**Light and sound toy robot: product brief**

**Who and why**
- Children from three years up, and parents who buy a cheap toy on sight.
- A battery-driven robot that runs about the floor, speaks, flashes its lights and has arms that the child can pose.

**What it must do**
- Run on smooth indoor floors (tile, parquet, laminate) at 0.15 to 0.25 m/s.
- Get away from a wall or a furniture leg by itself within 20 s.
- Stand on a 10° slope, facing any way.
- Hold its arms where the child leaves them.

**Limits**
- At most 260 mm high, 95 mm deep, and 240 mm wide with both arms stretched out.
- At most 350 g, ready to play.
- 4.5 V and 2 W in normal running, from ordinary household cells; at least 4 hours of play from a set.

**Rough use and safety**
- A 20 N push, forward or backward, on a hand breaks nothing.
- It survives a drop from 850 mm onto a hard floor.
- No gap at a driven part lets in a 5 mm rod.
- Cells can be reached only with a tool, and opening the compartment leaves no loose small parts.
- A cell put in the wrong way round does no harm.
- Toy standards EN 71-1 and EN IEC 62115 apply.

**Making it**
- 60,000 a year, at the cheap end of the market. Cost decides wherever safety doesn't.
- The maker is a plastic toy moulder with hand assembly.
- Moulds open in one straight line, without side slides.
- Assembly benches have screwdrivers, small hand presses and hot tools.

**Design reasoning**

**What the floor allows**

At about 300 g the toy weighs 2.9 N. I put the driven wheels near the middle, so they carry roughly three quarters of that, 2.2 N. With a grip of 0.7 they push with 1.5 N before they slip.

The body is tall, and its centre of mass lies about 90 mm up. If it stops dead at 0.2 m/s, its energy can lift it by v²/2g = 2.0 mm. A body that tips at 12° needs 90 × (1/cos 12° − 1) = 2.0 mm. So 0.2 m/s has no margin, though the brief allows 0.25; if a dead stop tips the toy, the gearing must be slower.

**Leaving a wall with one motor**

Two motors with a bump switch would steer well, but they add a motor, its driver and a sensor to a cheap toy. I use one motor and let the wheels steer themselves.

The wheels sit in a round carrier that turns freely under the body. A vertical shaft comes down through its hollow neck, and a pinion on it drives a crown gear on the axle. Both wheels are pressed on the axle, so the carrier can turn only if the tyres scrub. Their centres lie 10.25 mm from the swivel, which gives 1.5 N × 10.25 mm = 15 mN·m of hold. The pinion twists the carrier with only 1 to 2 mN·m on a hard floor, so the toy runs straight. With one wheel loose on the axle there would be no hold, and the carrier would just spin.

At a wall the tyres slip. Their friction then points along the slip and hardly resists turning, so the pinion swings the carrier until the toy can leave. The motor stays in the body, and no wire crosses a turning joint.

**Gearing from motor to floor**

A 130-size motor runs at about 10,500 rpm here. Three spur stages (10:44, 10:44, 10:14) and the crown stage (10:18) give 48.8 to 1. The 18 mm wheels then turn at 215 rpm, which is 0.20 m/s. Without the 10:14 stage the toy would run at 0.28 m/s, over the limit.

Slipping the tyres takes 1.5 N × 9 mm = 14 mN·m at the axle. The motor's fuse holds 0.3 A, where the motor gives 0.6 mN·m. At 0.9 for each mesh that is 0.6 × 48.8 × 0.66 = 19 mN·m. The tyres therefore slip before the motor is overloaded.

The gears are moulded acetal, module 0.5, and run on 2 mm steel. Both compound gears are the same part, and so are both pinions.

**Keeping a tall toy on its feet**

Two skids slide on the floor 40.4 mm behind the swivel, as far back as the floor plate reaches. Nothing else touches ahead of the wheels, so the toy could rock forward. Four runners under the carrier stand 1 mm clear and 14 mm from the axle, and catch it after about 4°. Two front skids, 3.2 mm up, come next.

A child will pull at the carrier. Its flange then drops 0.6 mm onto a collar of the floor plate, while its hub has 0.7 mm to go to the pinion. Only 0.1 mm then spares the pressed gears; tolerances can use that up, so the hub needs more room.

**Cells low, at the back**

At 0.35 A an AAA cell of about 0.8 Ah lasts 2.3 hours; an AA cell of about 1.8 Ah lasts 5. So I take three AA cells, upright side by side in the back of the skirt. In the chest they would lift the centre of mass by 69 g × 59 mm / 300 g = 14 mm and use up most of the forward margin on the slope.

The contacts are folded leaves of 0.25 mm phosphor bronze. Beside each plus leaf stand two shoulders 7.8 mm apart, which let a cell's pip through but not its flat end. The door has two hooks and one screw, which a push-on washer keeps in the door.

**Two shells and what they trap**

The body parts on the plane through the ears, and each half draws straight to the front or the back. A left and right split would put the seam through the face and the visor. Ten screws from behind close it, so no screw shows in front.

The shells are ABS, 1.8 mm thick. A 2.5 mm wall would add about 60 g to some 150 g of shell and plate and break the mass limit. At 60,000 a year, moulding suits every plastic piece.

The lenses are clear ABS. Polystyrene is cheaper but brittle, and its splinters can cut a child. Visor and chest lens are staked on pegs, the belly lens has four screws, and the ear lenses are trapped in the seam. The floor plate slides between lugs and carries the whole drive.

**Arms that stay up**

An arm of about 9.6 g with its weight 35 mm out needs 3.3 mN·m to hold. A rubber ring of 1.5 mm cord, squeezed into a 1.2 mm gap at the shoulder, should give 10 to 20; this is to be tested.

The arm hangs on a flat tongue, 14 × 5 mm, that passes through a slot in the shoulder. A 20 N push at the claw acts 51 mm beyond the slot along the tongue and 39 mm to its side. Bending gives 20 × 51 / 58.3 = 17.5 MPa and twist about 8.5 MPa, together 23 MPa. ABS yields near 40. A 4 mm tongue would carry 35 MPa, which leaves too thin a margin.

**Wires and boards**

The sound board sits in the chest, and a small lamp board in the head lights visor and ears. A slide switch at the neck breaks the plus lead to everything. Supply, motor and head leads have plugs of three different series, so none can be swapped. The motor's leads have a loop, so that the shells can be parted.

**Order of assembly and service**

The drive is built first as a unit. The output gear is pressed on while the carrier is still open below and an anvil can back the shaft; then come the remaining gears, lid, axle, cover and floor plate. The unit slides into the front shell after the lenses, followed by the arms. Contacts, switch, speaker and boards go into the back shell. Ten screws join the halves, and the same ten open them for repair. Screwdrivers, hand presses and hot tools do every step.

**Check against the brief**

- **Size:** met. 230 mm high, 83 mm deep, and 214 mm wide with the arms level.
- **Mass:** met on the estimate, about 300 g with cells.
- **Speed:** met by calculation at 4.5 V, 0.20 m/s. At 2900 rpm per volt it falls to 0.15 at about 1.2 V a cell; how soon that comes has to be worked out.
- **Leaving a wall in 20 s:** probably missed. I expect about one approach in ten to hang. The sound board therefore has a bridge that can reverse the motor, at a little more cost. Not in the model yet is the control that every few seconds lets the toy roll to a stop and then reverses it for a moment at half speed: a jerk to full speed could tip the toy forward like a dead stop, while half the speed lifts it by only 2.0 / 4 = 0.5 mm. Whether the reversing frees every hang has to be tested; if not, a bump switch must be added.
- **10° slope:** not shown. I estimate 12° forward, but only atan(14/90) = 9° sideways, over the line from a rear skid to the tyre. The toy then rocks onto a front skid, with no margin at 10°, so the front skids must come lower.
- **Arms stay where they are left:** to be tested, with 10 to 20 mN·m of friction expected against the 3.3 needed.
- **Power:** met in running, 4.5 V × 0.35 A = 1.6 W. With the wheels held it rises to about 5 W until the fuse trips.
- **Play time:** about 5 hours, to be tested.
- **20 N on a hand:** 23 MPa against about 40, without the notch at the tongue's root; to be worked out and tested.
- **850 mm drop:** to be tested. All lenses are moulded in clear ABS, which is tougher than polystyrene but dearer.
- **Gaps:** met, under 1 mm round the carrier and under 3 mm at the tyres. The shoulder slots are 5.4 mm wide, but the arms aren't driven.
- **Cells:** met for the door, which needs a screwdriver and keeps its screw. A single reversed cell is held off only by the shoulders, 3.3 mm high against about 3.1 for the free leaf, so their tolerances have to be worked out. The transistor on the board guards only against a reversed supply.
- **Moulds without slides:** met. Each moulding draws along one line.
- **Standards:** to be tested.
- **Cost:** not costed.

Two more weak spots remain. With 1 mm under the runners, the toy is no use on carpet. If a child holds the wheels, the stalled motor puts 48 mN·m / 2.5 mm = 19 N on a tooth of the lower pinion. That is 50 to 100 MPa at its foot, depending on how far the load spreads, and acetal yields near 65. That spread has to be worked out; above 65, R12 must cut the stall torque.

design.py (build123d, millimetres) builds the pieces and their assembly, and ends with product, the parts list, where each made piece names the folder of its shop programs. Its other words: bodies: what moves as one, the first standing still; joins: how the copies of a body hold; joints: a tree, each at 0 in the pose drawn; holds_by: the pair that keeps a setting, or hand, or load; flexible: thin and springy; stops: copies that meet at the end of a range; couples: gears, screws, belts and cables; rolls: how it runs on the floor; cables: drawn only; order: each copy with the way it comes from, and how far; show: about six seconds of the product at work; along: threaded on before the wire is fixed; yearly: how many are made in a year; spec: the ratings, loads, sizes and flows of such a product; turn: leaves its place by turning; drives: what moves each axis; tools: tool points with their payload. Part 1 of 3:

FILE: design.py
import math
from functools import cache

from build123d import *


FRONT, BACK = -1, 1  # the sign of y on each side of the seam
SIDES = (-1, 1)
WALL, RIB = 1.8, 1.1
DRAFT, RIB_DRAFT = 1, 0.6
SHUT_OFF, KISS = 3, 0.3  # the draft where a mould's halves shut on each other, and how far the steel of a slot stands into the other half
CORNER_R, ROOT_R = 0.7, 0.4  # inside corners between walls, and the roots of ribs
GATE_FLAT = 0.5  # so far a gate is sunk in a fitting edge
SEAM_LEAN = 2  # the skin is widest this far beyond the seam, which gives it draft

# Skirt. Each leg is an ellipse in plan. Rows: height, the leg's centre, half width, depth.
SKIRT_Z, RIM_Z = 8.6, 26.2
RIM = {FRONT: [(4, 22, 54.5, 44.3), (30, 22, 54.5, 44.3)], BACK: [(4, 17, 54.5, 36.3), (30, 17, 54.5, 36.3)]}
LEGS = {
    FRONT: [(21, 20.5, 49.2, 41.6), (34, 20, 47.2, 39), (42, 18.7, 45.8, 35.7), (50, 17.2, 44.7, 32.9), (59, 16.5, 44, 32.2), (69, 16, 43.4, 31.8), (80, 16, 42.7, 31.3)],
    BACK: [(21, 15.5, 49.2, 34.3), (34, 14.8, 47.2, 33.6), (42, 13.3, 45.8, 32.2), (50, 12, 44.7, 31.2), (59, 12, 44, 31), (69, 12, 43.4, 30.9), (80, 12, 42.7, 30.8)],
}
FENDERS = {
    FRONT: [(20, 22, 53.1, 43.7), (33, 22, 51.3, 42), (42, 21, 49.7, 38.6), (50, 20, 48.2, 34.8), (59, 19, 46.5, 29)],
    BACK: [(20, 17, 53.1, 35.6), (33, 17, 51.3, 34.8), (42, 16, 49.7, 33.4), (50, 15, 48.2, 31.6), (59, 14, 46.5, 28)],
}
HIPS = {
    FRONT: [(58, 15, 41.4, 29.4), (68, 15, 40.8, 29.2), (76, 14.5, 39.6, 28.6), (82, 13, 36.4, 27), (88, 11, 32, 24)],
    BACK: [(58, 9, 41.4, 24.6), (68, 9, 40.8, 24.4), (76, 8, 39.6, 23.8), (82, 7, 36.4, 22.6), (88, 6, 32, 20)],
}
# Outlines as seen from the front, on the +x side: x, z, corner radius.
BELT = {FRONT: [(0, 63.8, 25), (24, 70.2, 60), (50, 78.6, 0), (60, 78.6, 0), (60, 15, 0)], BACK: [(0, 70.9, 0), (24, 70.9, 40), (50, 78.6, 0), (60, 78.6, 0), (60, 15, 0)]}
FENDER_EDGE = [(36, 17, 0), (39.2, 46, 25), (43, 55.2, 2), (60, 57, 0), (60, 17, 0)]
TOE_CAP = [(0, 48.6, 0), (8.4, 48.6, 0.8), (15.2, 33.6, 2), (42, 35, 0), (42, 23, 0)]
SHIN_PANEL = [(6.5, 29.5, 0), (43.5, 29.5, 0), (43.5, 50, 0), (6.5, 50, 0)]
SHIN_Z, SHIN_PITCH, SHIN_RIBS, SHIN_TILT = 33, 2.55, 5, 3.2
KNEE_X, KNEE_Z, KNEE_RING = 24, 57.2, [(0.8, -1.8, 0), (5.8, -1.8, 0), (4.2, 1.5, 1.1), (2.2, 1.5, 1.1)]
KNEE_SINK = [(17.4, 50.6, 0.5), (31.8, 51.4, 0.5), (28.9, 62.8, 4.5), (18.2, 62.4, 4.5)]
HIP_PATCH = [(12.2, 71.1, 0.8), (22.8, 71.1, 0.8), (23.6, 83, 0.8), (12, 83, 0.8)]

# Torso. Plans: fractions of half width and depth, from the seam to the middle. Rows: height, half width, depth.
TORSO_PLAN = {
    FRONT: [(1, 0), (0.986, 0.21), (0.95, 0.41), (0.86, 0.57), (0.725, 0.725), (0.585, 0.865), (0.455, 0.94), (0.23, 0.985), (0, 1)],
    BACK: [(1, 0), (0.975, 0.21), (0.915, 0.41), (0.82, 0.59), (0.7, 0.74), (0.55, 0.86), (0.38, 0.94), (0.19, 0.985), (0, 1)],
}
TORSO_ROWS = [  # height, half width, depth in front, depth behind
    (74.5, 25, 20, 15), (77.4, 32.2, 27.4, 19), (81.3, 36.7, 31.4, 21.4), (87, 39.2, 33.7, 22.6), (96, 39.8, 34.9, 23), (106, 39.5, 35.3, 23), (115, 38.7, 34.9, 23),
    (124, 37.3, 33.7, 23), (132, 35.3, 31.6, 22.8), (139, 32.3, 28.4, 22), (144.5, 29.2, 24.4, 20.6), (148.3, 26.4, 21.2, 19), (151.5, 22.5, 17.5, 16),
]
TORSO = {FRONT: [(z, w, d) for z, w, d, _ in TORSO_ROWS], BACK: [(z, w, d) for z, w, _, d in TORSO_ROWS]}
NECK = {FRONT: [(145, 0, 24.2, 19.4), (159, 0, 24.2, 19.4)], BACK: [(145, 0, 24.2, 17.4), (159, 0, 24.2, 17.4)]}
CHEST_SEAM = (23, 41, 118.8, 120.8)
SHOULDER_X, SHOULDER_Z, SHOULDER_R = 33.3, 139.8, 11

# Backpack with two rockets. Profiles: radius, height.
PACK_PLAN = [(1, 0), (0.99, 0.24), (0.972, 0.48), (0.925, 0.66), (0.8, 0.81), (0.65, 0.945), (0.5, 0.992), (0.25, 0.998), (0, 1)]
PACK = [(62, 33, 27.5), (73, 33.4, 27.5), (81, 34.9, 27.5), (88, 37.6, 27.6), (99, 38.6, 27.6), (112, 37.9, 27.6), (124, 36, 27.6), (135, 32, 27.5), (147, 26, 27.3)]
PACK_TOP = [(0, 139.2, 0), (16, 139.2, 8), (22.5, 144, 4), (45, 139, 0), (45, 55, 0)]
ROCKET_X, ROCKET_Y = 12.8, 26.6
ROCKET = [(0, 71.2), (1.8, 71.6), (5.2, 77.4), (7.2, 78), (7.4, 83.6), (6.2, 84.4), (6.2, 88.6), (7.8, 89.6), (8, 94.5), (7.8, 99.4), (6.5, 100.4), (6.5, 117.8),
          (5.8, 118.7), (6.4, 119.6), (5.8, 127), (4.4, 133.4), (2.6, 135.4), (0, 135.8)]
ROCKET_ROOM = [(0, 78.6), (4.6, 79.6), (4.7, 89.8), (6.3, 91), (6.3, 98), (4.8, 99.2), (4.3, 126.8), (2.9, 132.8), (0, 134)]
ROCKET_BARS, ROCKET_BAR_R = (105, 119), 3
PORTHOLE_Z, PORTHOLE_ANGLES = 94.5, (-38, 0, 38)

# Head
HEAD_Z, HEAD_R, HEAD_DEPTH = 186, 42.1, 37.8
FACE_PLATE = [(0, 203.2, 0), (20, 203.2, 2.5), (24.6, 209.4, 2.5), (34, 201.5, 25), (40.6, 191, 3), (40.6, 179, 3), (32.5, 165.2, 25), (16, 155.4, 35)]
FACE_RISE = 1.2
CREST = {FRONT: [(0, 209.6, 0), (19.6, 209.6, 1.2), (12.2, 221.5, 18), (12, 240, 0)], BACK: [(0, 196, 0), (13.4, 196, 0), (12.2, 221.5, 18), (12, 240, 0)]}
CREST_SINK = {FRONT: [(0, 217, 0), (6.8, 217, 2.5), (7, 244, 0)], BACK: [(0, 219.5, 0), (6.6, 219.5, 1.5), (7, 244, 0)]}
CREST_RISE, CREST_SUNK = 2.5, 0.9
EAR_X, EAR_R, EAR_PAD_R, EAR_PAD_DEPTH = 43, 12.6, 44.6, 43
EAR_PAD = [(-4, 213.4, 0), (8.5, 212, 9), (17.4, 203.6, 2), (14.6, 195, 3), (16.2, 186, 25), (14.8, 176, 3), (17, 167.8, 2), (8.5, 162.4, 9), (-4, 161.2, 0)]  # depth, z
EAR = [(EAR_R, 44), (11.6, 44.1), (11.4, 44.8), (10.3, 44.9), (10.1, 45.5), (9, 45.6), (8.8, 46.1), (6.2, 46.3), (5.9, 47.4), (3.2, 47.7), (3, 48), (0, 48.2)]
EAR_TAB_X, EAR_TAB, EAR_FLANGE_R = 38.8, (29, 6, 1.2), 13.4
EAR_SEAT_T, EAR_SEAT_R, EAR_SHELF = 1.4, 11, 13.9
STUD_ANGLE = 37.5
STUD = [(0, 41.2), (6.7, 41.2), (6.1, 42.8), (4.9, 43.1), (4.4, 44.1), (3.2, 44.4), (2.7, 45.2), (1.6, 45.7), (0, 45.8)]
STUD_ROOM = [(0, 39), (4.4, 39), (4.2, 40.8), (2.2, 42.6), (0, 43.2)]
MOUTH = [(0, 157, 0), (7, 157, 0.6), (8.9, 164, 0.6)]
MOUTH_WINDOW, MOUTH_GROOVES = (-3.2, 3.2, 158, 159.7), (161, 162.5)
HEAD_BAND = [(0, 160.2, 0), (10.4, 160.2, 1), (9.8, 170, 12), (15, 181, 1.5), (39.6, 181, 1), (39.6, 187.6, 1)]
BAND_DIMPLES, BAND_Z, BAND_RISE = (18, 25.5, 33), 184.3, 0.9
BAND_GROOVES = [(-4.6, 4.6, 177.3, 178.3), (-6.9, 6.9, 173.7, 174.7)]
BADGE_Z, BADGE = 165.8, (5.6, 3.2)
SPEAKER_Z, SLOT_RADII, SLOT_W, SLOT_FANS, SLOT_FAN = 185.3, (4.2, 8.5, 12.8), 1.5, (90, 210, 330), 56

# Lenses
LENS_WALL, LENS_GAP, LENS_EAR, LENS_EAR_T, LENS_EAR_END = 1.2, 0.15, (10.2, 7), 2, 2.6
LENS_CORNER_R = LENS_WALL / 2
VISOR = [(0, 199.2, 85), (27.2, 193.2, 3), (28.4, 182, 40), (26, 169.8, 3), (0, 164.8, 75)]
CHEST = [(0, 137.8, 0), (17.8, 137.8, 1.5), (28.8, 122.6, 1.5), (19, 112.6, 1.5), (8.9, 119.9, 1.5), (0, 119.9, 0)]
CHEST_MIDDLE = [(0, 137.8, 0), (17.8, 137.8, 0), (17.8, 119.9, 0), (0, 119.9, 0)]
CHEST_WING, DIAMOND_PITCH, DIAMOND_ANGLE = [(17, 135.6, 0), (26.4, 122.6, 0), (18.8, 114.9, 0), (17, 116.2, 0)], 2.8, 52
VISOR_BEVEL, FACET_PITCH, FACET_RISE = (1.6, 0.6), 3, 0.8
BELLY_Z, BELLY_R, KEY_INNER_R, KEY_GAP, BUTTON_R = 95.7, 17.6, 7.2, 2.8, 5.4
BELLY_DOME = (70, 37.8, 99)  # radius, depth and height of its crown
KEY_DIMPLES = ((9.6, 3), (12.4, 4), (15.2, 5))  # radius, count
PEG, PEG_BOSS, PEG_HOLE = 2.2, 3.6, 2.35
STAKE_PROUD, STAKE_HEAD = 1.5, (2, 1.4)  # in diameters of the stud
# Each lens is held at four corners: visor and chest are staked, the belly's keys are screwed. On the +x side: x, z, and the way that the ear points.
VISOR_SEAT, VISOR_PEGS = 22.5, [(20, 198.4, 90), (17.6, 164.6, 270)]
CHEST_SEAT, CHEST_PEGS = 17.5, [(13, 141.4, 90), (26.4, 115.1, 315)]
BELLY_SEAT, BELLY_EARS = 23.4, [(19.8, BELLY_Z + s * 8.5, 0) for s in SIDES]
PEGS = [(s * x, z, seat) for seat, pegs in ((VISOR_SEAT, VISOR_PEGS), (CHEST_SEAT, CHEST_PEGS)) for x, z, _ in pegs for s in SIDES]
BELLY_SCREWS = [(s * x, z) for x, z, _ in BELLY_EARS for s in SIDES]

# Screws: 2.2 mm thread-forming pan heads
SCREW, PILOT, CLEAR, SCREW_WELL, BOSS, WELL_BOSS = 2.2, 1.76, 2.4, 4.5, 4.4, 7.1
BODY_SCREWS = [(s * x, z) for x, z in ((47.3, 16), (30.5, 75.5), (27.3, 163.6), (27.3, 206.4)) for s in SIDES]
SPIGOT, WELL_FLOOR = 1, 2.6

# Arm, about its pivot: x along it, y outward.
UPPER_ARM = [(0, 16.8, 2.3), (17, 18.5, 45), (28.8, 16, 1.5), (32, 1.2, 1.5), (21.5, -3.2, 20), (14.7, -3.4, 2.4), (9.2, 7.6, 14)]
ELBOW = [(24, 15.3, 1), (35, 15.3, 1), (38.6, 0.7, 1), (27.6, 1.3, 1)]
FOREARM = [(29.8, 20, 2), (42, 16.8, 45), (51.2, 12.4, 2), (50.6, 1, 2.5), (43, -1.7, 20), (34.8, -1.2, 2)]
HAND = [(45, 11.4, 1), (58, 12.3, 14), (69.8, 7.8, 4), (73.4, -4, 2), (66.8, -5.2, 2), (63, 3.2, 1), (57, 1.5, 2), (45, 2.2, 1)]
KNUCKLE = [(50, 12, 1), (59, 13.6, 12), (65.4, 11.6, 1.2), (63.6, 7.4, 1), (52, 8.6, 1)]
FINGER = [(61, 11.6, 1), (70.4, 8.3, 4), (73.8, -3, 1.2), (70, -3.4, 1), (66, 5, 1)]
THUMB = {FRONT: [(49.4, 2, 1), (53.4, 10.4, 1), (59.4, 2.8, 6), (62.2, -3.2, 1.2), (59, -5, 1.2), (54.4, -1.2, 6)], BACK: [(51, 1, 1), (56.4, 4.2, 1), (58.2, -0.8, 1), (55.4, -2.2, 1)]}
THUMB_TOP, THUMB_RISE, THUMB_THICK = {FRONT: 8, BACK: 6.4}, 20, 4
PANELS = [[(11, 13, 0.6), (24, 12.6, 0.6), (26.4, 3.6, 0.6), (18, 0.2, 0.6)], [(35.6, 14, 0.6), (46.2, 10.2, 0.6), (46.2, 3.8, 0.6), (38.4, 3, 0.6)]]
ARM_HALF, ELBOW_HALF, HAND_HALF, KNUCKLE_HALF, FINGER_HALF, ARM_WALL = 9.8, 7.8, 7.2, 5.6, 3.6, 1.4
ARM_SCREWS, ARM_FLOOR = [(18, 7), (53.6, 7)], 1.6
TONGUE_ANGLE, TONGUE_W, TONGUE_T = 30, 14, 5
TONGUE_REACH, TONGUE_FILLET, POST = 14.6, 1, 5
FRICTION_CORD, FRICTION_GAP = 1.5, 1.2
LEFT_ANGLE, RIGHT_ANGLE = 110, 58  # from hanging
ARM_LOW, ARM_HIGH = 26, 112

# Cell well for three IEC LR6 (AA) cells, at most 14.5 x 50.5
CELL_D, CELL_L, CELL_PITCH, CELL_Y = 14.3, 50.3, 14.7, 19.6
CONTACT_T, CONTACT_W, CONTACT_RISE, LEAF_W, LEAF_L, LEAF_R, TAIL = 0.25, 12.6, 2.1, 7, 7.2, 0.5, (3.4, 5.5)
LEAF_ANGLE, LEAF_PRELOAD, LEAF_ROOT, TAIL_HOLE, TAIL_EYE = 175.2, 8.5, 1, 1.2, 1.7
BARB, BARB_Y = 0.45, (2, 4)
WELL_HALF, WELL_Y, WELL_Z, WELL_WALL, CONTACT_Y = 22.3, 12.2, 13.4, 1.3, 25.6
PIP_L, GUARD_GAP, SIGN, SIGN_Z = 1.2, 7.8, (6, 1.2, 0.3), 10
WELL_TOP = WELL_Z + CELL_L + 2 * CONTACT_RISE
CONTACT_L = CONTACT_Y - WELL_Y - 0.1
DOOR_SCREW_Z, DOOR_SEAT, DOOR_GAP = 75, 25.6, 0.08
DOOR_TOP = 78.9
DOOR = [(0, WELL_Z, 0), (22.6, WELL_Z, 0.6), (22.6, WELL_TOP, 0.6), (5.3, WELL_TOP, 0.4), (5.3, 72.6, 0.4), (3.9, 72.6, 0.4), (3.9, DOOR_TOP, 3.7)]
DOOR_TAB_X, DOOR_TAB_W, DOOR_SLOT = 14.7, 4, (-19.5, -9.5, 63.2, 64.2)
NUT_Y, NUT_AF, NUT_T = 22.6, 5, 2  # ISO 4032 M2.5
NUT_BACK, NUT_HOUSE, NUT_STUD, NUT_STUDS = NUT_Y - NUT_T - 0.05, 9.2, 1.6, [DOOR_SCREW_Z + s * 3.45 for s in SIDES]
DOOR_SCREW_L, DOOR_THREAD_L, DOOR_WAIST = 8, 3.4, 1.8
KEEPER_D, KEEPER_BORE, KEEPER_T, KEEPER_SEAT, KEEPER_RELIEF = 6, 2.2, 0.2, (6.2, 0.35), (4.6, 1.2)

# Switch, speaker and boards
SWITCH_Z, SWITCH_WINDOW, SWITCH_TRAVEL, SLIDER = 145.4, (8.8, 6.2), 3, (4.8, 5.4, 9.2)
SLIDER_FLANGE, SLIDER_GRIP, KNOB, KNOB_L = (6.8, 7.8, 3.6), 2.4, 3.8, 5
SWITCH_Y, SWITCH_HOLES, SWITCH_PLATE, SWITCH_BODY, SWITCH_PITCH, SWITCH_LUG = 9.4, 19, 0.5, (12.7, 6.6, 6.4), 4.7, 3.5  # 3 A miniature slide switch
SPEAKER_D, SPEAKER_H, SPEAKER_Y = 29, 9, 32.3
FOAM_D, FOAM_T, FOAM_GAP = 12, 3, 2
BOARD_T, BOARD_HOLE, WIRE, WIRE_BEND = 1.2, 2.4, 1, 4
BOARD, BOARD_Y, BOARD_Z, BOARD_SCREWS = (52, 40), 13, 111, [(s * 22, 0) for s in SIDES]
SOCKETS = {"supply": (-15, 14.5), "head": (17, 14.5), "motor": (17, -14.5)}
# Each lead has a series of its own, so that no two can be swapped: JST XH, ZH and PH. Poles, pitch, width, depth, the socket's height, and the height when plugged
CONNECTORS = {"supply": (2, 2.5, 7.4, 5.75, 7, 9.8), "head": (4, 1.5, 7.5, 3.5, 4.5, 5.6), "motor": (2, 2, 5.9, 4.5, 6, 8)}
SOCKET_WALL, SOCKET_FLOOR, SOCKET_KEY = 0.5, 1.8, 2
LAMP_BOARD, LAMP_SCREWS, LAMP_PADS = (48, 14), [(s * 20, 0) for s in SIDES], [(10.5, -4.6), (13.5, -4.6)]
LAMP_Y = SPEAKER_Y - SPEAKER_H - FOAM_GAP

# Floor plate and carrier, about the swivel's axis
SWIVEL_Y, CARRIER_R, CARRIER_Z = -9, 17.5, 2.4
PLATE_Z, PLATE_T, PLATE_GAP = 10.4, 1.4, 0.25
PLATE_RIB, PLATE_RIBS = 1.3, [(24, -37, SWIVEL_Y - 12), (27, SWIVEL_Y + 12, 26)]
SKID_D, FRONT_SKID = 3.8, (30, -32, 3.2)
REAR_SKID = (24, 31.4, 0)
COVER_T, CARRIER_TOP, CARRIER_WALL, NECK_D, NECK_PLAY = 1.1, 20, 1.3, 6, 0.08
CARRIER_ROOF = CARRIER_TOP - CARRIER_WALL
FLANGE_R, FLANGE_PLAY, COLLAR_R, COLLAR_WALL = 19.4, 0.6, 18.4, 1.2
CROWN_PIT = (-5.1, 5.1, -4.3, 4.3)
RUNNER_PITCH, RUNNER_R, RUNNER_Z = (13, 28), 2, 1
COVER_SCREWS, COVER_SEAT, COVER_KEYS = [(0, s * 12) for s in SIDES], 5, (70, 250)
SHAFT, SHAFT_CHAMFER, RUNNING, PRESSED = 2, 0.3, 2.15, 1.95
WHEEL_D, RIM_D, WHEEL_W, WHEEL_X, WHEEL_HUB, BEARING_X, AXLE_L = 18, 14.4, 4, 8.35, 7, 7.6, 30
AXLE_Z, TYRE_EDGE, TYRE_STRETCH = WHEEL_D / 2, 0.6, 0.36

# Gear train: 10:44, 10:44, 10:14 and 10:18, 48.8 to 1 in all
MODULE, PRESSURE, SHIFT, ADDENDUM, THINNING = 0.5, 20, 0.3, 0.88, 0.05
PINION_TEETH, WHEEL_TEETH, OUTPUT_TEETH, CROWN_TEETH = 10, 44, 14, 18
HALF_TOOTH = 180 / PINION_TEETH
PINION_W, OUTPUT_W, GEAR_W, STEP_W, CROWN_RADII, CROWN_DISC = 3.6, 3.1, 2, 4.3, (4.25, 4.6, 5.25, 6.1), 1.3
SLOW_X = -MODULE * ((PINION_TEETH + OUTPUT_TEETH) / 2 + SHIFT)
STAGE = MODULE * ((PINION_TEETH + WHEEL_TEETH) / 2 + SHIFT)
FAST_X, MOTOR_X = SLOW_X + STAGE, SLOW_X + 2 * STAGE
RATIO = (WHEEL_TEETH / PINION_TEETH) ** 2 * OUTPUT_TEETH / PINION_TEETH * CROWN_TEETH / PINION_TEETH
CROWN_X, CROWN_R = MODULE * (PINION_TEETH / 2 + SHIFT), CROWN_RADII[-1] + 0.07

# Gearbox
CASE, CASE_WALL, CASE_Z, LID_Z, WASHER_T = (-19.6, 33, -13.6, 13.6), 1.4, 31.6, 44.4, 1.6
CASE_SCREWS, LID_SCREWS = [(-24.1, 0), (37.5, 0)], [(-16.6, 10.6), (18, -12.4)]
DOWEL, DOWEL_Y, DOWEL_PLAY = 2, 5.5, 0.1
SHAFT_Z, PIN_Z, PIN_L, PIN_SEAT = 12.5, CASE_Z - 2.8, 16, 1.98
SLOW_Z = CASE_Z + CASE_WALL + 0.1
FAST_Z = SLOW_Z + STEP_W - 0.3
SHAFT_L = SLOW_Z + OUTPUT_W - SHAFT_Z
MOTOR_D, MOTOR_FLATS, MOTOR_L, MOTOR_EDGE, MOTOR_Z = 20.1, 15.1, 25, 0.6, LID_Z + CASE_WALL  # 130 frame


def tan(degrees):
    return math.tan(math.radians(degrees))


def polar(radius, degrees):
    return radius * math.cos(math.radians(degrees)), radius * math.sin(math.radians(degrees))


def both(half):
    """A whole outline from its +x half."""
    return half + [(-x, z, r) for x, z, r in reversed(half) if x]


def flipped(points, sign):
    return [(sign * x, z, r) for x, z, r in points]


def box(x0, x1, y0, y1, r=0):
    return [(x0, y0, r), (x1, y0, r), (x1, y1, r), (x0, y1, r)]


def outline(points, inset=0):
    """A closed wire round the corners (x, y, radius), moved in by inset."""
    spots = [Vector(x, y) for x, y, _ in points]
    hand = math.copysign(1, sum(a.cross(b).Z for a, b in zip(spots, spots[1:] + spots[:1])))
    corners = []
    for k, spot in enumerate(spots):
        come, go = (spot - spots[k - 1]).normalized(), (spots[(k + 1) % len(spots)] - spot).normalized()
        turn = math.atan2(come.cross(go).Z, come.dot(go))
        if abs(turn) > 1e-6:
            inward = Vector(0, 0, hand).cross(come + go) / (1 + come.dot(go))
            radius = points[k][2] and max(points[k][2] - inset * hand * math.copysign(1, turn), 0.3)
            corners.append((spot + inward * inset, come, go, abs(turn), radius * math.tan(abs(turn) / 2)))
    ends = []
    for k, (spot, come, go, turn, reach) in enumerate(corners):
        for other in (corners[k - 1], corners[(k + 1) % len(corners)]):
            reach = reach and min(reach, 0.96 * (other[0] - spot).length * corners[k][4] / (corners[k][4] + other[4]))
        ends.append((spot - come * reach, spot + go * reach, come, reach))
    edges = []
    for (start, end, come, reach), following in zip(ends, ends[1:] + ends[:1]):
        edges += [Edge.make_tangent_arc(start, come, end)] if reach else []
        edges.append(Edge.make_line(end, following[0]))
    return Wire(edges)


def across(side, depth=0):
    """The plane parallel to the seam, so deep into that shell."""
    return Plane.XZ.offset(-side * depth)


def tapered(points, plane, start, end, draft=DRAFT, inset=0):
    """A prism on the outline that has its size at start and narrows toward end."""
    return Solid.make_loft([plane.offset(start) * outline(points, inset), plane.offset(end) * outline(points, inset + abs(end - start) * tan(draft))], ruled=True)


def prism(points, side, start, end, draft=DRAFT, inset=0):
    """The same along the shells' line of draw, between two depths."""
    return tapered(points, Plane.XZ, -side * start, -side * end, draft, inset)


def turned(profile, plane=Plane.XY):
    """A solid of revolution about the plane's normal, from (radius, height) corners."""
    face = Face(Wire.make_polygon([(r, 0, h) for r, h in profile]))
    return Solid.revolve(face, 360, Axis.Z).transform_shape(plane.reverse_transform)


def cone(plane, diameter, start, end, draft=RIB_DRAFT):
    """A boss or core pin that has its diameter at start and narrows toward end."""
    return turned([(0, start), (diameter / 2, start), (diameter / 2 - abs(end - start) * tan(draft), end), (0, end)], plane)


def spot(x, z, side):
    """A plane on the seam whose normal points into that shell."""
    return Plane((x, 0, z), x_dir=(0, 0, 1), z_dir=(0, side, 0))


def shrunk(rows, inset):
    """Rows whose last two sizes are moved in by a wall, which counts square to the slope."""
    out = []
    for k, row in enumerate(rows):
        below, above = rows[max(k - 1, 0)], rows[min(k + 1, len(rows) - 1)]
        out.append((*row[:-2], *(row[i] - inset * math.hypot(1, (above[i] - below[i]) / (above[0] - below[0])) for i in (-2, -1))))
    return out


def section(half, z, side):
    """A level section through (x, depth) points from beyond the seam to the middle, closed behind the seam."""
    points = [Vector(x, side * d, z) for x, d in half] + [Vector(-x, side * d, z) for x, d in half[-2::-1]]
    return Wire([Edge.make_spline(points, parameters=list(range(len(points)))), Edge.make_line(points[-1], points[0])])


def leg_plan(centre, width, depth):
    """A quarter of the skirt in plan: an ellipse from beyond the seam round to the groove between the legs."""
    reach = (width - centre) / math.sqrt(1 - (SEAM_LEAN / (depth + SEAM_LEAN)) ** 2)
    last = math.degrees(math.acos(-centre / reach))
    steps = (0, 0.13, 0.26, 0.39, 0.52, 0.64, 0.75, 0.84, 0.91, 0.96, 1) if centre else (0, 0.2, 0.4, 0.6, 0.8, 1)
    half = [(centre + reach * c, (depth + SEAM_LEAN) * s - SEAM_LEAN) for c, s in (polar(1, last * f) for f in steps)]
    return half[:-1] + [(0, half[-1][1] + 0.03 * centre)]


def leg_depth(row, x):
    _, centre, width, depth = row
    return (depth + SEAM_LEAN) * math.sqrt(1 - ((x - centre) / (width - centre)) ** 2) - SEAM_LEAN


def cut_at_seam(solid, side, past=0):
    return solid.split(Plane((0, -side * past, 0), z_dir=(0, side, 0)))


def legs(rows, side, inset=0, past=0, ruled=False):
    """A body with a lobe for each leg."""
    return cut_at_seam(Solid.make_loft([section(leg_plan(*row[1:]), row[0], side) for row in shrunk(rows, inset)], ruled), side, past)


def trunk(rows, plan, side, inset=0, past=0):
    wires = [section([(w * fx, (d + SEAM_LEAN) * fy - SEAM_LEAN) for fx, fy in plan], z, side) for z, w, d in shrunk(rows, inset)]
    return cut_at_seam(Solid.make_loft(wires), side, past)


def torso(side, inset=0, past=0):
    return trunk(TORSO[side], TORSO_PLAN[side], side, inset, past)


def helmet(side, rise=0, past=0, lift=0, radius=HEAD_R, depth=HEAD_DEPTH):
    """The head's ellipsoid, grown by rise."""
    lean = SEAM_LEAN / 2
    arc = Edge.make_ellipse(radius + rise, depth + lean + rise, start_angle=0, end_angle=90)
    quarter = Face(Wire([arc, Edge.make_line(arc @ 1, (0, 0, 0)), Edge.make_line((0, 0, 0), arc @ 0)]))
    place = Plane((0, -side * lean, HEAD_Z + lift), x_dir=(0, 0, -1), z_dir=(side, 0, 0))
    return cut_at_seam(Solid.revolve(place * quarter, 360, Axis(place.origin, (0, 1, 0))), side, past)


def helmet_depth(x, z, rise=0):
    return (HEAD_DEPTH + SEAM_LEAN / 2 + rise) * math.sqrt(1 - (x * x + (z - HEAD_Z) ** 2) / (HEAD_R + rise) ** 2) - SEAM_LEAN / 2


def shoulder_ball(side, inset=0, past=0):
    place = Plane((SHOULDER_X, -side * 0.6, SHOULDER_Z), x_dir=(-1, 0, 0), z_dir=(0, side, 0))
    return cut_at_seam(Solid.make_sphere(SHOULDER_R - inset, place), side, past)


def pad(body, cutter, radius=0):
    """What the cutter leaves of a body, with the edge between them rounded."""
    raised = (body & cutter).solids()[0]
    if not radius:
        return raised
    crown = max(body.faces(), key=lambda f: (f.geom_type != GeomType.PLANE, f.area))
    rims = [e for e in raised.edges() if cutter.shell().distance_to(e @ 0.5) < 0.01 and crown.distance_to(e @ 0.5) < 0.01]
    return raised.fillet(radius, rims)


def rounded(solid, axis, end, radius):
    """The solid with the rim of its first (0) or last (-1) face along the axis rounded."""
    return solid.fillet(radius, solid.faces().sort_by(axis)[end].edges())


def face_at(part, axis, place):
    """The largest flat face that lies across the axis at this place."""
    return part.faces().filter_by(axis).filter_by_position(axis, place - 0.01, place + 0.01).sort_by(SortBy.AREA)[-1]


def pair(solid):
    return [solid, solid.mirror(Plane.YZ)]


def level(x=0, y=0):
    return Plane((x, y, 0))


# The two shells. Each is its skin, less its room (the core's steel) and its sinkings (the cavity's steel).

def rim(side, inset=0, past=0):
    band = box(-70, 70, SKIRT_Z - 2 * inset, RIM_Z - inset)
    return pad(legs(RIM[side], side, inset, past), prism(band, side, -2, 50, 0.7), 0 if inset else 1.1)


def thighs(side, inset=0, past=0):
    return pad(legs(LEGS[side], side, inset, past), prism(both(BELT[side]), side, -3, 50, DRAFT, inset), 0 if inset else 1)


def fender(side, inset=0, past=0):
    return pad(legs(FENDERS[side], side, inset, past), prism(FENDER_EDGE, side, -3, 50, 1.5, inset), 0 if inset else 0.9)


def backpack(inset=0, past=0):
    return pad(trunk(PACK, PACK_PLAN, BACK, inset, past), prism(both(PACK_TOP), BACK, -3, 40, 2, inset - 0.8), WALL / 2 if inset else 1.6)


def rocket(profile):
    return turned(profile, Plane((ROCKET_X, ROCKET_Y, 0), x_dir=(0, -1, 0)))


def ear_pad(side, inset=0, past=0):
    dome = helmet(side, -inset, 0.8, 0.4, EAR_PAD_R, EAR_PAD_DEPTH)
    raised = pad(dome, tapered(flipped(EAR_PAD, side), Plane.YZ, 28, 50, 8, inset - 1.3), 0 if inset else 0.9)
    return cut_at_seam(raised, side, past) & prism(box(20, EAR_X + 0.1 - inset, 150, 220), side, -1, 30, RIB_DRAFT)


def stud(side, profile=STUD, past=0):
    up, out = polar(1, STUD_ANGLE)
    return cut_at_seam(turned(profile, Plane((0, -side * 0.3, HEAD_Z), x_dir=(0, -side, 0), z_dir=(out, 0, up))), side, past)


def crest_dome(side, rise, past):
    """In front the crest keeps its height; behind it runs out into the head."""
    return helmet(side, rise, past) if side == FRONT else helmet(side, rise - CREST_RISE + 0.2, past, CREST_RISE - 0.2)


def crest(side):
    """A raised fork, and the sunk field between its prongs."""
    outer, inner = CREST[side], CREST_SINK[side]
    prong = outer[1:] + [(inner[2][0], outer[-1][1], 0), inner[1]]
    fork = prong + flipped(prong[::-1], -1)
    ridge = pad(crest_dome(side, CREST_RISE, 0.8), prism(fork, side, -2, 45, 1, -0.6), 0.7 if side == FRONT else 0)
    field = pad(crest_dome(side, CREST_RISE - CREST_SUNK, 0.8), prism(both(inner), side, -2, 45, 1, -1.6))
    return [cut_at_seam(ridge, side), cut_at_seam(field, side)]


def shin_ribs():
    """Five ribs that follow the leg, on a slant."""
    def row(z, rise):
        below, above = next((a, b) for a, b in zip(LEGS[FRONT], LEGS[FRONT][1:]) if b[0] > z + 1)
        centre, width, depth = (a + (b - a) * (z + 1 - below[0]) / (above[0] - below[0]) for a, b in zip(below[1:], above[1:]))
        return z, centre, width + rise, depth + rise
    rows = [row(SHIN_Z + SHIN_PITCH * (k + f), rise) for k in range(SHIN_RIBS) for f, rise in ((0, 0.25), (0.3, 1), (0.7, 1))]
    rows = [row(SHIN_Z - 1.5, -0.7), *rows, row(SHIN_Z + SHIN_PITCH * SHIN_RIBS + 0.3, -0.7)]
    wires = []
    for z, *sizes in rows:
        points = [Vector(x, -d, z + x * tan(SHIN_TILT)) for x, d in leg_plan(*sizes)[1:]]
        wires.append(Wire([Edge.make_spline(points, parameters=list(range(len(points)))), Edge.make_line(points[-1], points[0])]))
    ribs = Solid.make_loft(wires, ruled=True) - legs(LEGS[FRONT], FRONT, 0.9)
    return ribs & prism(SHIN_PANEL, FRONT, 15, 50)


def knee_ring():
    depth = leg_depth(LEGS[FRONT][4], KNEE_X) - 0.7
    ring = Solid.revolve(Plane.XZ * Face(outline(KNEE_RING)), 360, Axis.Z)
    return Plane((KNEE_X, -depth, KNEE_Z), x_dir=(0, 0, 1), z_dir=(0.3, -1, 0)) * ring


def badge():
    with BuildPart() as oval:
        for depth, shrink in ((25, -0.5), (40, 0.3)):
            with BuildSketch(across(BACK, depth)), Locations((0, BADGE_Z)):
                Ellipse(BADGE[0] - shrink, BADGE[1] - shrink)
        loft(ruled=True)
    return oval.part & helmet(BACK, BAND_RISE + 0.6)


def visor_bevel():
    """The sunk border round the visor's window."""
    width, depth = VISOR_BEVEL
    floor = visor_face(depth + 0.2)
    border = prism(both(VISOR), FRONT, 45, 20, 2, -width - 0.4) - floor
    return border.fillet(1, [e for e in border.edges() if floor.shell().distance_to(e @ 0.5) < 0.01])


def dimple(place, way, radius=2.2, depth=0.5):
    way = Vector(way).normalized()
    return Solid.make_sphere(radius, Plane(Vector(place) + way * (radius - depth), x_dir=way, z_dir=way.cross(Vector(0, 0, 1))))


@cache
def skin(side):
    """The outside of a shell, as one solid."""
    with BuildPart() as body:
        add(helmet(side))
        if side == FRONT:
            add([*crest(side), *pair(ear_pad(side)), *pair(stud(side))])
            add(pad(helmet(side, FACE_RISE), prism(both(FACE_PLATE), side, 6, 45, 2, -0.9), 0.8))
            add(visor_bevel(), mode=Mode.SUBTRACT)
            add(pad(helmet(side, FACE_RISE + 0.6), prism(both(MOUTH), side, 20, 45, 2, -0.3)))
            add([prism(box(-10, 10, z - 0.3, z + 0.3), side, 40, 20, 0.3) - helmet(side, FACE_RISE + 0.25) for z in MOUTH_GROOVES], mode=Mode.SUBTRACT)
        else:
            add(pad(helmet(side, BAND_RISE), prism(both(HEAD_BAND), side, 6, 45, 1.5, -0.7)))
            for feature in (crest(side), *pair(ear_pad(side)), pair(stud(side)), badge()):
                add(feature)
            add([prism(box(*groove), side, 40, 30, 0.6) - helmet(side, BAND_RISE - 0.4) for groove in BAND_GROOVES], mode=Mode.SUBTRACT)
            spots = [(x, helmet_depth(x, BAND_Z, BAND_RISE), BAND_Z) for x in BAND_DIMPLES]
            add([d for p in spots for d in pair(dimple(p, (0.85 * p[0], p[1], 0)))], mode=Mode.SUBTRACT)
    with BuildPart() as skirt:
        add(thighs(side))
        if side == FRONT:
            add(pair(prism(KNEE_SINK, side, 40, 20, 2, -0.3) - legs(LEGS[side], side, 0.5)), mode=Mode.SUBTRACT)
            add([*pair(knee_ring()), *pair(shin_ribs())])
            add(pad(legs(LEGS[side], side, -1.4), prism(both(TOE_CAP), side, 15, 50, 2, -0.7), 0.7))
        add(pair(fender(side)))
        add(rim(side))
    with BuildPart() as chest:
        add(torso(side))
        if side == FRONT:
            add(pair(prism(box(*CHEST_SEAM), side, 40, 8, 1) - torso(side, 0.35)), mode=Mode.SUBTRACT)
            add(pair(pad(legs(HIPS[side], side, -1.3), prism(HIP_PATCH, side, 20, 40, 2, -0.3), 0.5)))
        else:
            add(backpack())
            nape = min(TORSO[side], key=lambda row: abs(row[0] - PACK_TOP[0][1]))
            fillet(chest.edges().sort_by_distance((0, nape[2], nape[0]))[0], WALL / 2)
        add([legs(HIPS[side], side), legs(NECK[side], side), *pair(shoulder_ball(side))])
        if side == BACK:
            add(pair(rocket(ROCKET)))
            add([Solid.make_cylinder(ROCKET_BAR_R, 2 * ROCKET_X, Plane((-ROCKET_X, ROCKET_Y + 0.6, z), x_dir=(0, -1, 0), z_dir=(1, 0, 0))) for z in ROCKET_BARS])
            ways = [polar(1, 90 - a) for a in PORTHOLE_ANGLES]
            add([d for c, s in ways for d in pair(dimple((ROCKET_X + 8 * c, ROCKET_Y + 8 * s, PORTHOLE_Z), (c, s, 0), 3, 0.6))], mode=Mode.SUBTRACT)
    return chest.part.fuse(body.part, skirt.part)


@cache
def hollow(side):
    """The skin moved in by a wall."""
    past = 0.3
    with BuildPart() as room:
        add(torso(side, WALL, past))
        add([legs(HIPS[side], side, WALL, past), legs(NECK[side], side, WALL, past), *pair(shoulder_ball(side, WALL, past))])
        add([helmet(side, -WALL, past), thighs(side, WALL, past)])
        add(rim(side, WALL, past))
        add([*pair(fender(side, WALL, past)), *pair(ear_pad(side, WALL, past))])
        add(pair(stud(side, STUD_ROOM, past / 2)))
        add(pad(crest_dome(side, CREST_RISE - CREST_SUNK - WALL, past), prism(both(CREST[side]), side, -2, 45, 1, WALL - 0.6)))
        if side == FRONT:
            add(pad(helmet(side, FACE_RISE - WALL), prism(both(FACE_PLATE), side, 4, 45, 2, WALL - 0.3)))
        else:
            add(backpack(WALL, past))
            add(pair(rocket(ROCKET_ROOM)))
    return room.part


def key(quarter, inset=0):
    """The outline of one of the belly's four keys."""
    with BuildSketch() as sector:
        Circle(BELLY_R - inset)
        Circle(KEY_INNER_R + inset, mode=Mode.SUBTRACT)
        with Locations((KEY_GAP / 2 + inset,) * 2):
            Rectangle(BELLY_R, BELLY_R, align=(Align.MIN, Align.MIN), mode=Mode.INTERSECT)
        fillet(sector.vertices(), max(1.2 - inset, LENS_CORNER_R + 0.1))
    return Pos(0, BELLY_Z) * sector.wire().rotate(Axis.Z, 90 * quarter)


def keys(start, inset=0, end=42):
    taper = (end - start) * tan(DRAFT)
    return [Solid.make_loft([across(FRONT, start) * key(k, inset), across(FRONT, end) * key(k, inset + taper)], ruled=True) for k in range(4)]


def lens_prism(half, start, inset=0):
    return prism(both(half), FRONT, start, 45, DRAFT, inset - (32 - start) * tan(DRAFT))


def lugs(side):
    """Pairs of lugs that take the floor plate's edge"""
    x0, x1, depth = (15, 29, 39) if side == FRONT else (30.5, 37, 27.4)
    heights = ((PLATE_Z - 0.1 - RIB, PLATE_Z - 0.1), (PLATE_Z + PLATE_T + 0.1, PLATE_Z + PLATE_T + 0.1 + RIB))
    return [lug for z0, z1 in heights for lug in pair(prism(box(x0, x1, z0, z1), side, 46, depth, RIB_DRAFT, -0.03))]


def stud_profile(diameter, root, back):
    """A stud for heat staking, from its tip to its root"""
    r, tip = diameter / 2, back - STAKE_PROUD * diameter
    return [(0, tip), (r - 0.3, tip), (r - 0.05, tip + 0.3), (r, root)]


def peg(x, z, seat):
    """A boss that a lens lies on, with the stud that passes through its ear"""
    return turned([*stud_profile(PEG, seat, seat - LENS_EAR_T), (PEG_BOSS / 2, seat), (PEG_BOSS / 2 + 0.25, 42), (0, 42)], spot(x, z, FRONT))


def nut_house():
    """A hexagon pocket for the door's nut, with two studs that are staked over it"""
    hexagon = [(x, DOOR_SCREW_Z + z, 0) for x, z in (polar((NUT_AF + 0.15) / math.sqrt(3), 60 * k) for k in range(6))]
    with BuildPart() as house:
        add(cone(spot(0, DOOR_SCREW_Z, BACK), NUT_HOUSE, NUT_BACK, DOOR_SEAT - 1, -DRAFT))
        add(prism(hexagon, BACK, 15, NUT_Y, 0), mode=Mode.SUBTRACT)
        add([turned([*stud_profile(NUT_STUD, NUT_BACK, NUT_BACK), (0, NUT_BACK)], spot(0, z, BACK)) for z in NUT_STUDS])
    return house.part


def ear_seats(side):
    """A wall with a window backs each ear lens all round its rim, between two notched shelves that take its tabs"""
    face = EAR_TAB_X - 0.2
    with BuildPart() as seat:
        add(prism(box(face - EAR_SEAT_T, face, HEAD_Z - EAR_SHELF, HEAD_Z + EAR_SHELF), side, -1, 21, -0.52))
        add(cone(Plane((0, 0, HEAD_Z), x_dir=(0, -side, 0), z_dir=(1, 0, 0)), 2 * EAR_SEAT_R, 35, 41, 0), mode=Mode.SUBTRACT)
        add([prism(box(EAR_TAB_X - 3.2, 46, HEAD_Z + s * EAR_SHELF - RIB / 2, HEAD_Z + s * EAR_SHELF + RIB / 2), side, -1, 22, -RIB_DRAFT) for s in SIDES])
    return pair(seat.part.solid())


def seam_notches(side):
    """Openings on the seam, for the ear lenses and the arms' tongues."""
    length, width, thick = EAR_TAB
    ear = turned([(0, 39), (EAR_R + LENS_GAP, 39), (EAR_R + LENS_GAP, 45), (0, 46)], Plane((0, 0, HEAD_Z), x_dir=(0, -side, 0), z_dir=(1, 0, 0)))
    tab = prism(box(EAR_TAB_X - 0.1, EAR_TAB_X + thick + 0.1, HEAD_Z - length / 2 - 0.2, HEAD_Z + length / 2 + 0.2), side, -0.2, width / 2 + 0.1, 0)
    # The lowered arm's tongue stops on the end of the front shell's slot
    low, flank = ARM_LOW + TONGUE_ANGLE - 90, TONGUE_W / 2 + (0.13 if side == FRONT else 0.4)
    stop = [Vector(reach, -flank).rotate(Axis.Z, low) for reach in (4.5, 12)]
    fan = [(SHOULDER_X + x, SHOULDER_Z + z, 0) for x, z in (*((p.X, p.Y) for p in stop), polar(16, -15), polar(16, 45), polar(13, 108), polar(7, 108), polar(7, 20))]
    return [*pair(cut_at_seam(ear, side, 0.2)), *pair(tab), *pair(prism(fan, side, -0.2, TONGUE_T / 2 + 0.2, 3))]


def well_outline():
    """The cell well's section, with a lipped slot for each contact"""
    half, slot, lip, over = CONTACT_W / 2, 0.45, 1.15, 1.1
    edge, stem = CELL_PITCH + half + 0.2, CELL_PITCH / 2 - half - 0.2
    side_lip = [(WELL_HALF, slot + lip), (edge - over, slot + lip), (edge - over, slot), (edge, slot), (edge, 0)]
    tee = [(stem, 0), (stem, slot), (stem + over, slot), (stem + over, slot + lip)]
    tee = [(CELL_PITCH / 2 + x, z) for x, z in tee + [(-x, z) for x, z in tee[::-1]]]
    bottom = side_lip + tee + [(-x, z) for x, z in side_lip[::-1]]
    return [(x, WELL_Z + z, 0) for x, z in bottom] + [(-x, WELL_TOP - z, 0) for x, z in bottom]


def hook_slots(end=41):
    """The door's hooks pass through the well's lower wall, in slots that widen toward the seam"""
    hook = box(DOOR_TAB_X - DOOR_TAB_W / 2, DOOR_TAB_X + DOOR_TAB_W / 2, WELL_Z - 3, WELL_Z)
    return pair(prism(hook, BACK, 5, end, SHUT_OFF, -0.3 - (hook_depth() - 5) * tan(SHUT_OFF)))

def plus_guards(k):
    """Two shoulders at the plus end of cell k stand higher than the free leaf between them, so that only a cell's pip reaches it"""
    wall, way = (WELL_TOP, -1) if k else (WELL_Z, 1)
    high = CONTACT_RISE + PIP_L
    guards = []
    for s in SIDES:
        x0, x1 = (k * CELL_PITCH + s * x for x in (GUARD_GAP / 2, 9 if s == k else 7))
        rows = ((WELL_Y - 1, high), (CONTACT_Y - 2.4, high), (CONTACT_Y - 0.6, high - 0.9))
        guards.append(Solid.make_loft([across(BACK, y) * outline(box(x0, x1, wall + way, wall + way * h), (y - WELL_Y) * tan(0.52)) for y, h in rows], ruled=True))
    return guards


def polarity_signs(k):
    """A plus and a minus, sunk into the well's floor under cell k"""
    length, stroke, depth = SIGN
    plus, minus = (WELL_TOP - SIGN_Z, WELL_Z + SIGN_Z)[::1 if k else -1]
    with BuildPart() as signs:
        with BuildSketch(across(BACK, WELL_Y - depth)):
            with Locations((k * CELL_PITCH, plus), (k * CELL_PITCH, minus)):
                Rectangle(length, stroke)
            with Locations((k * CELL_PITCH, plus)):
                Rectangle(stroke, length)
        extrude(amount=-2 * depth)
    return signs.solids()


@cache
def windows():
    """The front shell's openings for the lenses and the mouth, which widen toward the inside."""
    return [lens_prism(VISOR, VISOR_SEAT - 3, -LENS_GAP), lens_prism(CHEST, CHEST_SEAT - 3, -LENS_GAP), *keys(BELLY_SEAT - 3, -LENS_GAP - 0.2),
            cone(spot(0, BELLY_Z, FRONT), 2 * (BUTTON_R + LENS_GAP + 0.2), BELLY_SEAT - 3, 42, DRAFT), prism(box(*MOUTH_WINDOW, 0.3), FRONT, 20, 34, RIB_DRAFT)]


@cache
def room(side):
    """The hollow, less all that stands in it, with the notches on the seam."""
    with BuildPart() as core:
        add(hollow(side))
        add([*lugs(side), *ear_seats(side)], mode=Mode.SUBTRACT)
        if side == FRONT:
            # Screw bosses, shoulder posts, lens pegs and the rib over the motor
            add([cone(spot(x, z, side), BOSS, -1, 40, -RIB_DRAFT) for x, z in BODY_SCREWS], mode=Mode.SUBTRACT)
            shoulder_post = turned([(0, -1), (POST / 2, -1), (POST / 2, TONGUE_T / 2), (3.6, TONGUE_T / 2), (3.8, 14), (0, 14)], spot(SHOULDER_X, SHOULDER_Z, side))
            add(pair(shoulder_post), mode=Mode.SUBTRACT)
            add([peg(*place) for place in PEGS], mode=Mode.SUBTRACT)
            add([cone(spot(x, z, side), BOSS, BELLY_SEAT, 40, -RIB_DRAFT) for x, z in BELLY_SCREWS], mode=Mode.SUBTRACT)
            top = MOTOR_Z + MOTOR_L + 0.2
            add(prism(box(MOTOR_X - 6 - RIB, MOTOR_X - 6, top, top + 4), side, -SWIVEL_Y - 2, 36, -RIB_DRAFT), mode=Mode.SUBTRACT)
        else:
            # Screw wells' walls, the cell well, and seats for nut, switch, speaker and boards
            add([cone(spot(x, z, side), WELL_BOSS, -1, 40, -RIB_DRAFT) for x, z in BODY_SCREWS], mode=Mode.SUBTRACT)
            add(pair(cone(spot(SHOULDER_X, SHOULDER_Z, side), WELL_BOSS + 0.9, TONGUE_T / 2 + FRICTION_GAP, 14, -RIB_DRAFT)), mode=Mode.SUBTRACT)
            casing = prism(box(-WELL_HALF, WELL_HALF, WELL_Z, WELL_TOP, 0.2), side, WELL_Y - WELL_WALL, 40, -0.5, -WELL_WALL)
            add(rounded(casing, Axis.Y, 0, WELL_WALL) - hook_slots(), mode=Mode.SUBTRACT)
            # The well's two sides are blended into the skirt
            flanks = [(s * (WELL_HALF + WELL_WALL), LEGS[side][3][3] - WALL, LEGS[side][3][0]) for s in SIDES]
            fillet([core.edges().sort_by_distance(flank)[0] for flank in flanks], CORNER_R)
            add(prism(box(-6.7, 6.7, WELL_TOP + 0.6, DOOR_SCREW_Z + 5.2, 3), side, DOOR_SEAT - WALL, 32, -RIB_DRAFT), mode=Mode.SUBTRACT)
            add(nut_house(), mode=Mode.SUBTRACT)
            add([cone(spot(x, z, side), BOSS, y, 38, -RIB_DRAFT) for x, y, z, _ in back_bosses()], mode=Mode.SUBTRACT)
            ring = cone(spot(0, SPEAKER_Z, side), SPEAKER_D + 2.6, SPEAKER_Y - 2.4, 39, -DRAFT) - cone(spot(0, SPEAKER_Z, side), SPEAKER_D + 0.3, 28, 40)
            rests = [prism(box(11, 15.2, -RIB / 2, RIB / 2), side, SPEAKER_Y, 39, -RIB_DRAFT).rotate(Axis.Y, a).translate((0, 0, SPEAKER_Z)) for a in SLOT_FANS]
            add([ring, *rests], mode=Mode.SUBTRACT)
        add(seam_notches(side))
    return core.part


def back_bosses():
    """x, y, z and hole depth of the bosses for the switch and the two boards."""
    return ([(s * SWITCH_HOLES / 2, SWITCH_Y, SWITCH_Z, 6.8) for s in SIDES] + [(x, BOARD_Y, BOARD_Z + z, 10) for x, z in BOARD_SCREWS]
            + [(x, LAMP_Y, SPEAKER_Z + z, 7) for x, z in LAMP_SCREWS])


def pilot(plane, mouth, depth):
    """A cored hole for a thread-forming screw, with its lead-in; a negative depth runs against the plane's normal."""
    way = math.copysign(1, depth)
    tip = PILOT / 2 - abs(depth) * tan(0.5)
    return turned([(0, mouth - way * 0.2), (PILOT / 2 + 0.4, mouth - way * 0.2), (PILOT / 2, mouth + way * 0.3), (tip, mouth + depth), (0, mouth + depth)], plane)


def screw_well(plane, floor, mouth, through):
    return turned([(0, through), (CLEAR / 2, through), (CLEAR / 2, floor), (SCREW_WELL / 2, floor), (SCREW_WELL / 2 + abs(mouth - floor) * tan(RIB_DRAFT), mouth), (0, mouth)], plane)


@cache
def core_pins(side):
    """Blind holes that open toward the seam."""
    if side == FRONT:
        posts = pair(pilot(spot(SHOULDER_X, SHOULDER_Z, side), -TONGUE_T / 2 - FRICTION_GAP, 11.4))
        return [pilot(spot(x, z, side), -SPIGOT, 17) for x, z in BODY_SCREWS] + posts + [pilot(spot(x, z, side), BELLY_SEAT, 5.2) for x, z in BELLY_SCREWS]
    sockets = [cone(spot(x, z, side), BOSS + 0.25, -0.2, SPIGOT, 0) for x, z in BODY_SCREWS]
    return [pilot(spot(x, z, side), y, depth) for x, y, z, depth in back_bosses()] + sockets


@cache
def spigots(side):
    """What stands proud of the seam and centres the two shells."""
    if side == BACK:
        return []
    def spigot(x, z, d, length):
        return turned([(0, 0), (d / 2, 0), (d / 2, 0.3 - length), (d / 2 - 0.3, -length), (0, -length)], spot(x, z, side))
    return [spigot(x, z, BOSS, SPIGOT) for x, z in BODY_SCREWS] + pair(spigot(SHOULDER_X, SHOULDER_Z, POST, TONGUE_T / 2 + FRICTION_GAP))


def sound_slots():
    with BuildPart() as slots:
        with BuildSketch(across(BACK, 41)), Locations((0, SPEAKER_Z)):
            Circle(SLOT_W / 2 + 0.15)
            for radius in SLOT_RADII:
                for middle in SLOT_FANS:
                    SlotArc(Edge.make_circle(radius, start_angle=middle - SLOT_FAN / 2, end_angle=middle + SLOT_FAN / 2), SLOT_W)
        extrude(amount=41 - SPEAKER_Y - 0.5)
        # Their steel shuts flat on the core
        with Locations((0, HEAD_DEPTH - WALL - KISS - HEAD_R, HEAD_Z)):
            Sphere(HEAD_R, rotation=(0, 0, -90), mode=Mode.SUBTRACT)
    return slots.solids()


@cache
def sinkings(side):
    """Wells and windows that open from outside."""
    if side == FRONT:
        return []
    wells = [screw_well(spot(x, z, side), WELL_FLOOR, 42, SPIGOT - 0.5) for x, z in BODY_SCREWS]
    wells += pair(screw_well(spot(SHOULDER_X, SHOULDER_Z, side), TONGUE_T / 2 + FRICTION_GAP + WALL, 16, 2))
    with BuildPart() as bay:
        add(prism(well_outline(), side, WELL_Y, CONTACT_Y + 0.3, -0.52))
        fillet(bay.edges().group_by(Axis.Y)[0].sort_by(SortBy.LENGTH)[-2:], CORNER_R)
        add(prism(both(DOOR), side, DOOR_SEAT, 42, -0.52, -0.16))
        for s in SIDES:
            # Dividers between the cells
            add(prism(box(s * CELL_PITCH / 2 - RIB / 2, s * CELL_PITCH / 2 + RIB / 2, WELL_Z + 8, WELL_TOP - 8), side, WELL_Y - 1, WELL_Y + 3), mode=Mode.SUBTRACT)
        for k in (-1, 0, 1):
            add(plus_guards(k), mode=Mode.SUBTRACT)
            add(polarity_signs(k))
        add(prism(box(-CELL_PITCH - 2, -CELL_PITCH + 2, WELL_TOP - 1.2, WELL_TOP - 0.001), side, WELL_Y + 0.5, WELL_Y - 2, 0))
        add(cone(spot(0, DOOR_SCREW_Z, side), 2.8, DOOR_SEAT + 0.5, NUT_Y - 0.5, 0))
        add([cone(spot(0, DOOR_SCREW_Z, side), d, DOOR_SEAT + 0.5, DOOR_SEAT - depth, 0) for d, depth in (KEEPER_SEAT, KEEPER_RELIEF)])
    width, height = SWITCH_WINDOW
    window = prism(box(-width / 2, width / 2, SWITCH_Z - height / 2, SWITCH_Z + height / 2, 0.3), side, 15, 24, -SHUT_OFF, 0.2)
    return [*wells, bay.part, window, *sound_slots()]


def moulded_shell(side):
    with BuildPart() as shell:
        add(skin(side))
        add(room(side), mode=Mode.SUBTRACT)
        if side == FRONT:
            add(windows(), mode=Mode.SUBTRACT)
            add(spigots(side))
        add(core_pins(side), mode=Mode.SUBTRACT)
        if side == BACK:
            add(sinkings(side), mode=Mode.SUBTRACT)
    return shell.part


def staked_shell(side, diameter, studs):
    """The shell with its studs' ends melted down into heads"""
    proud, foot, crown = (k * diameter for k in (STAKE_PROUD, *STAKE_HEAD))
    height = 3 * (diameter - 0.07) ** 2 * proud / (foot**2 + foot * crown + crown**2)
    with BuildPart() as shell:
        add(moulded_shell(side))
        add([cone(spot(x, z, side), diameter + 0.4, back - height / 2, back - proud - 0.1, 0) for x, z, back in studs], mode=Mode.SUBTRACT)
        add([turned([(0, back), (foot / 2, back), (crown / 2, back - height), (0, back - height)], spot(x, z, side)) for x, z, back in studs])
    return shell.part


def make_front_shell():
    return staked_shell(FRONT, PEG, [(x, z, seat - LENS_EAR_T) for x, z, seat in PEGS])


def make_back_shell():
    return staked_shell(BACK, NUT_STUD, [(0, z, NUT_BACK) for z in NUT_STUDS])


@cache
def door_body(inset=0):
    """The back of the skirt and the foot of the pack, from which the door is cut."""
    return rim(BACK, inset).fuse(thighs(BACK, inset)).fuse(backpack(inset) if inset else trunk(PACK, PACK_PLAN, BACK))


def hook_depth():
    """How deep the inside of the rim lies where the door's hooks catch behind it."""
    return leg_depth(shrunk(RIM[BACK], WALL)[0], DOOR_TAB_X - DOOR_TAB_W / 2) - 0.15


def make_battery_door():
    with BuildPart() as door:
        add(door_body() & prism(both(DOOR), BACK, DOOR_SEAT, 42, 0, DOOR_GAP))
        add(door_body(WALL) - prism(box(-6, 6, 71.5, 81), BACK, DOOR_SEAT - 1, 30, 0), mode=Mode.SUBTRACT)
        # Two tabs hook behind the skirt's rim, and three ribs keep the cells in
        behind, tip, sill = hook_depth(), PLATE_Z + PLATE_T + 0.25, WELL_Z + DOOR_GAP
        hook = [(behind - 1.3, tip), (behind, tip), (behind, sill), (behind + 1.2, sill), (behind + 1.2, sill + 3.4), (behind - 1.3, sill + 2.1)]
        for sign in SIDES:
            with BuildSketch(Plane.YZ.offset(sign * DOOR_TAB_X)):
                Polygon(*hook, align=None)
            extrude(amount=DOOR_TAB_W / 2, both=True)
        ribs = [prism(box(x - RIB / 2, x + RIB / 2, WELL_Z + 0.3, WELL_Z + 24), BACK, CELL_Y + CELL_D / 2 + 0.25, 38, -RIB_DRAFT, 0.05) for x in (-CELL_PITCH, 0, CELL_PITCH)]
        add(Compound(ribs) & door_body(WALL / 2))
        add(cone(spot(0, DOOR_SCREW_Z, BACK), 2.8, DOOR_SEAT - 1, 30, 0), mode=Mode.SUBTRACT)
        add(prism(box(*DOOR_SLOT), BACK, 20, 40, 0), mode=Mode.SUBTRACT)
        # A flat on the screw's tab keeps the gate's stub off the shell
        split(bisect_by=Plane.XY.offset(DOOR_TOP - GATE_FLAT), keep=Keep.BOTTOM)
    return door.part


# Lenses

def lens_ears(seat, pegs):
    """Flat ears that lie on the shell's bosses"""
    with BuildPart() as ears:
        with BuildSketch(across(FRONT, seat)):
            for x, z, way in pegs:
                with Locations(Location((x, z), way), Location((-x, z), 180 - way)):
                    with Locations((LENS_EAR_END, 0)):
                        RectangleRounded(*LENS_EAR, 1.2, align=(Align.MAX, Align.CENTER))
                    Circle(PEG_HOLE / 2, mode=Mode.SUBTRACT)
        extrude(amount=-LENS_EAR_T)
    return ears.solids()


def facets(inside, half, middle):
    """A grid of small pyramids on a lens's inside, which scatter the light."""
    field, reach, pyramids = Face(outline(both(half), LENS_WALL + 0.3)), FACET_PITCH / 2 - 0.05, []
    crown = max(inside.faces(), key=lambda f: (f.geom_type != GeomType.PLANE, f.area))
    square = [(-reach, -reach), (reach, -reach), (reach, reach), (-reach, reach)]
    for x, z in (((i + 0.5) * FACET_PITCH, middle + k * FACET_PITCH) for i in range(9) for k in range(-5, 6)):
        if all(field.is_inside((x + u, z + v)) for u, v in square):
            centre, normal = min(crown.find_intersection_points(Axis((x, 0, z), (0, -1, 0))), key=lambda hit: hit[0].Y)
            base = Wire.make_polygon([centre + Vector(u, -0.2 - (u * normal.X + v * normal.Z) / normal.Y, v) for u, v in square])
            pyramids += pair(Solid.make_loft([base, Vertex(centre + Vector(0, FACET_RISE, 0))], ruled=True))
    return pyramids


def visor_face(inset=0):
    rise, lean = FACE_RISE + 0.2 - inset, SEAM_LEAN / 2
    ball = Solid.make_sphere(HEAD_R + rise, Plane((0, 0, 0), x_dir=(0, 1, 0), z_dir=(0, 0, 1)))
    return scale(ball, (1, (HEAD_DEPTH + lean + rise) / (HEAD_R + rise), 1), mode=Mode.PRIVATE).solid().translate((0, lean, HEAD_Z))


def make_visor():
    with BuildPart() as lens:
        add(pad(visor_face(), lens_prism(VISOR, VISOR_SEAT - LENS_EAR_T), 0.7))
        add(lens_ears(VISOR_SEAT, VISOR_PEGS))
        inside = visor_face(LENS_WALL + 0.2)
        add(pad(inside, lens_prism(VISOR, VISOR_SEAT - 3, LENS_WALL), LENS_CORNER_R), mode=Mode.SUBTRACT)
        add(facets(inside, VISOR, VISOR[2][1]))
    return lens.part


def chest_face(inset=0):
    return torso(FRONT, inset - 1.3)
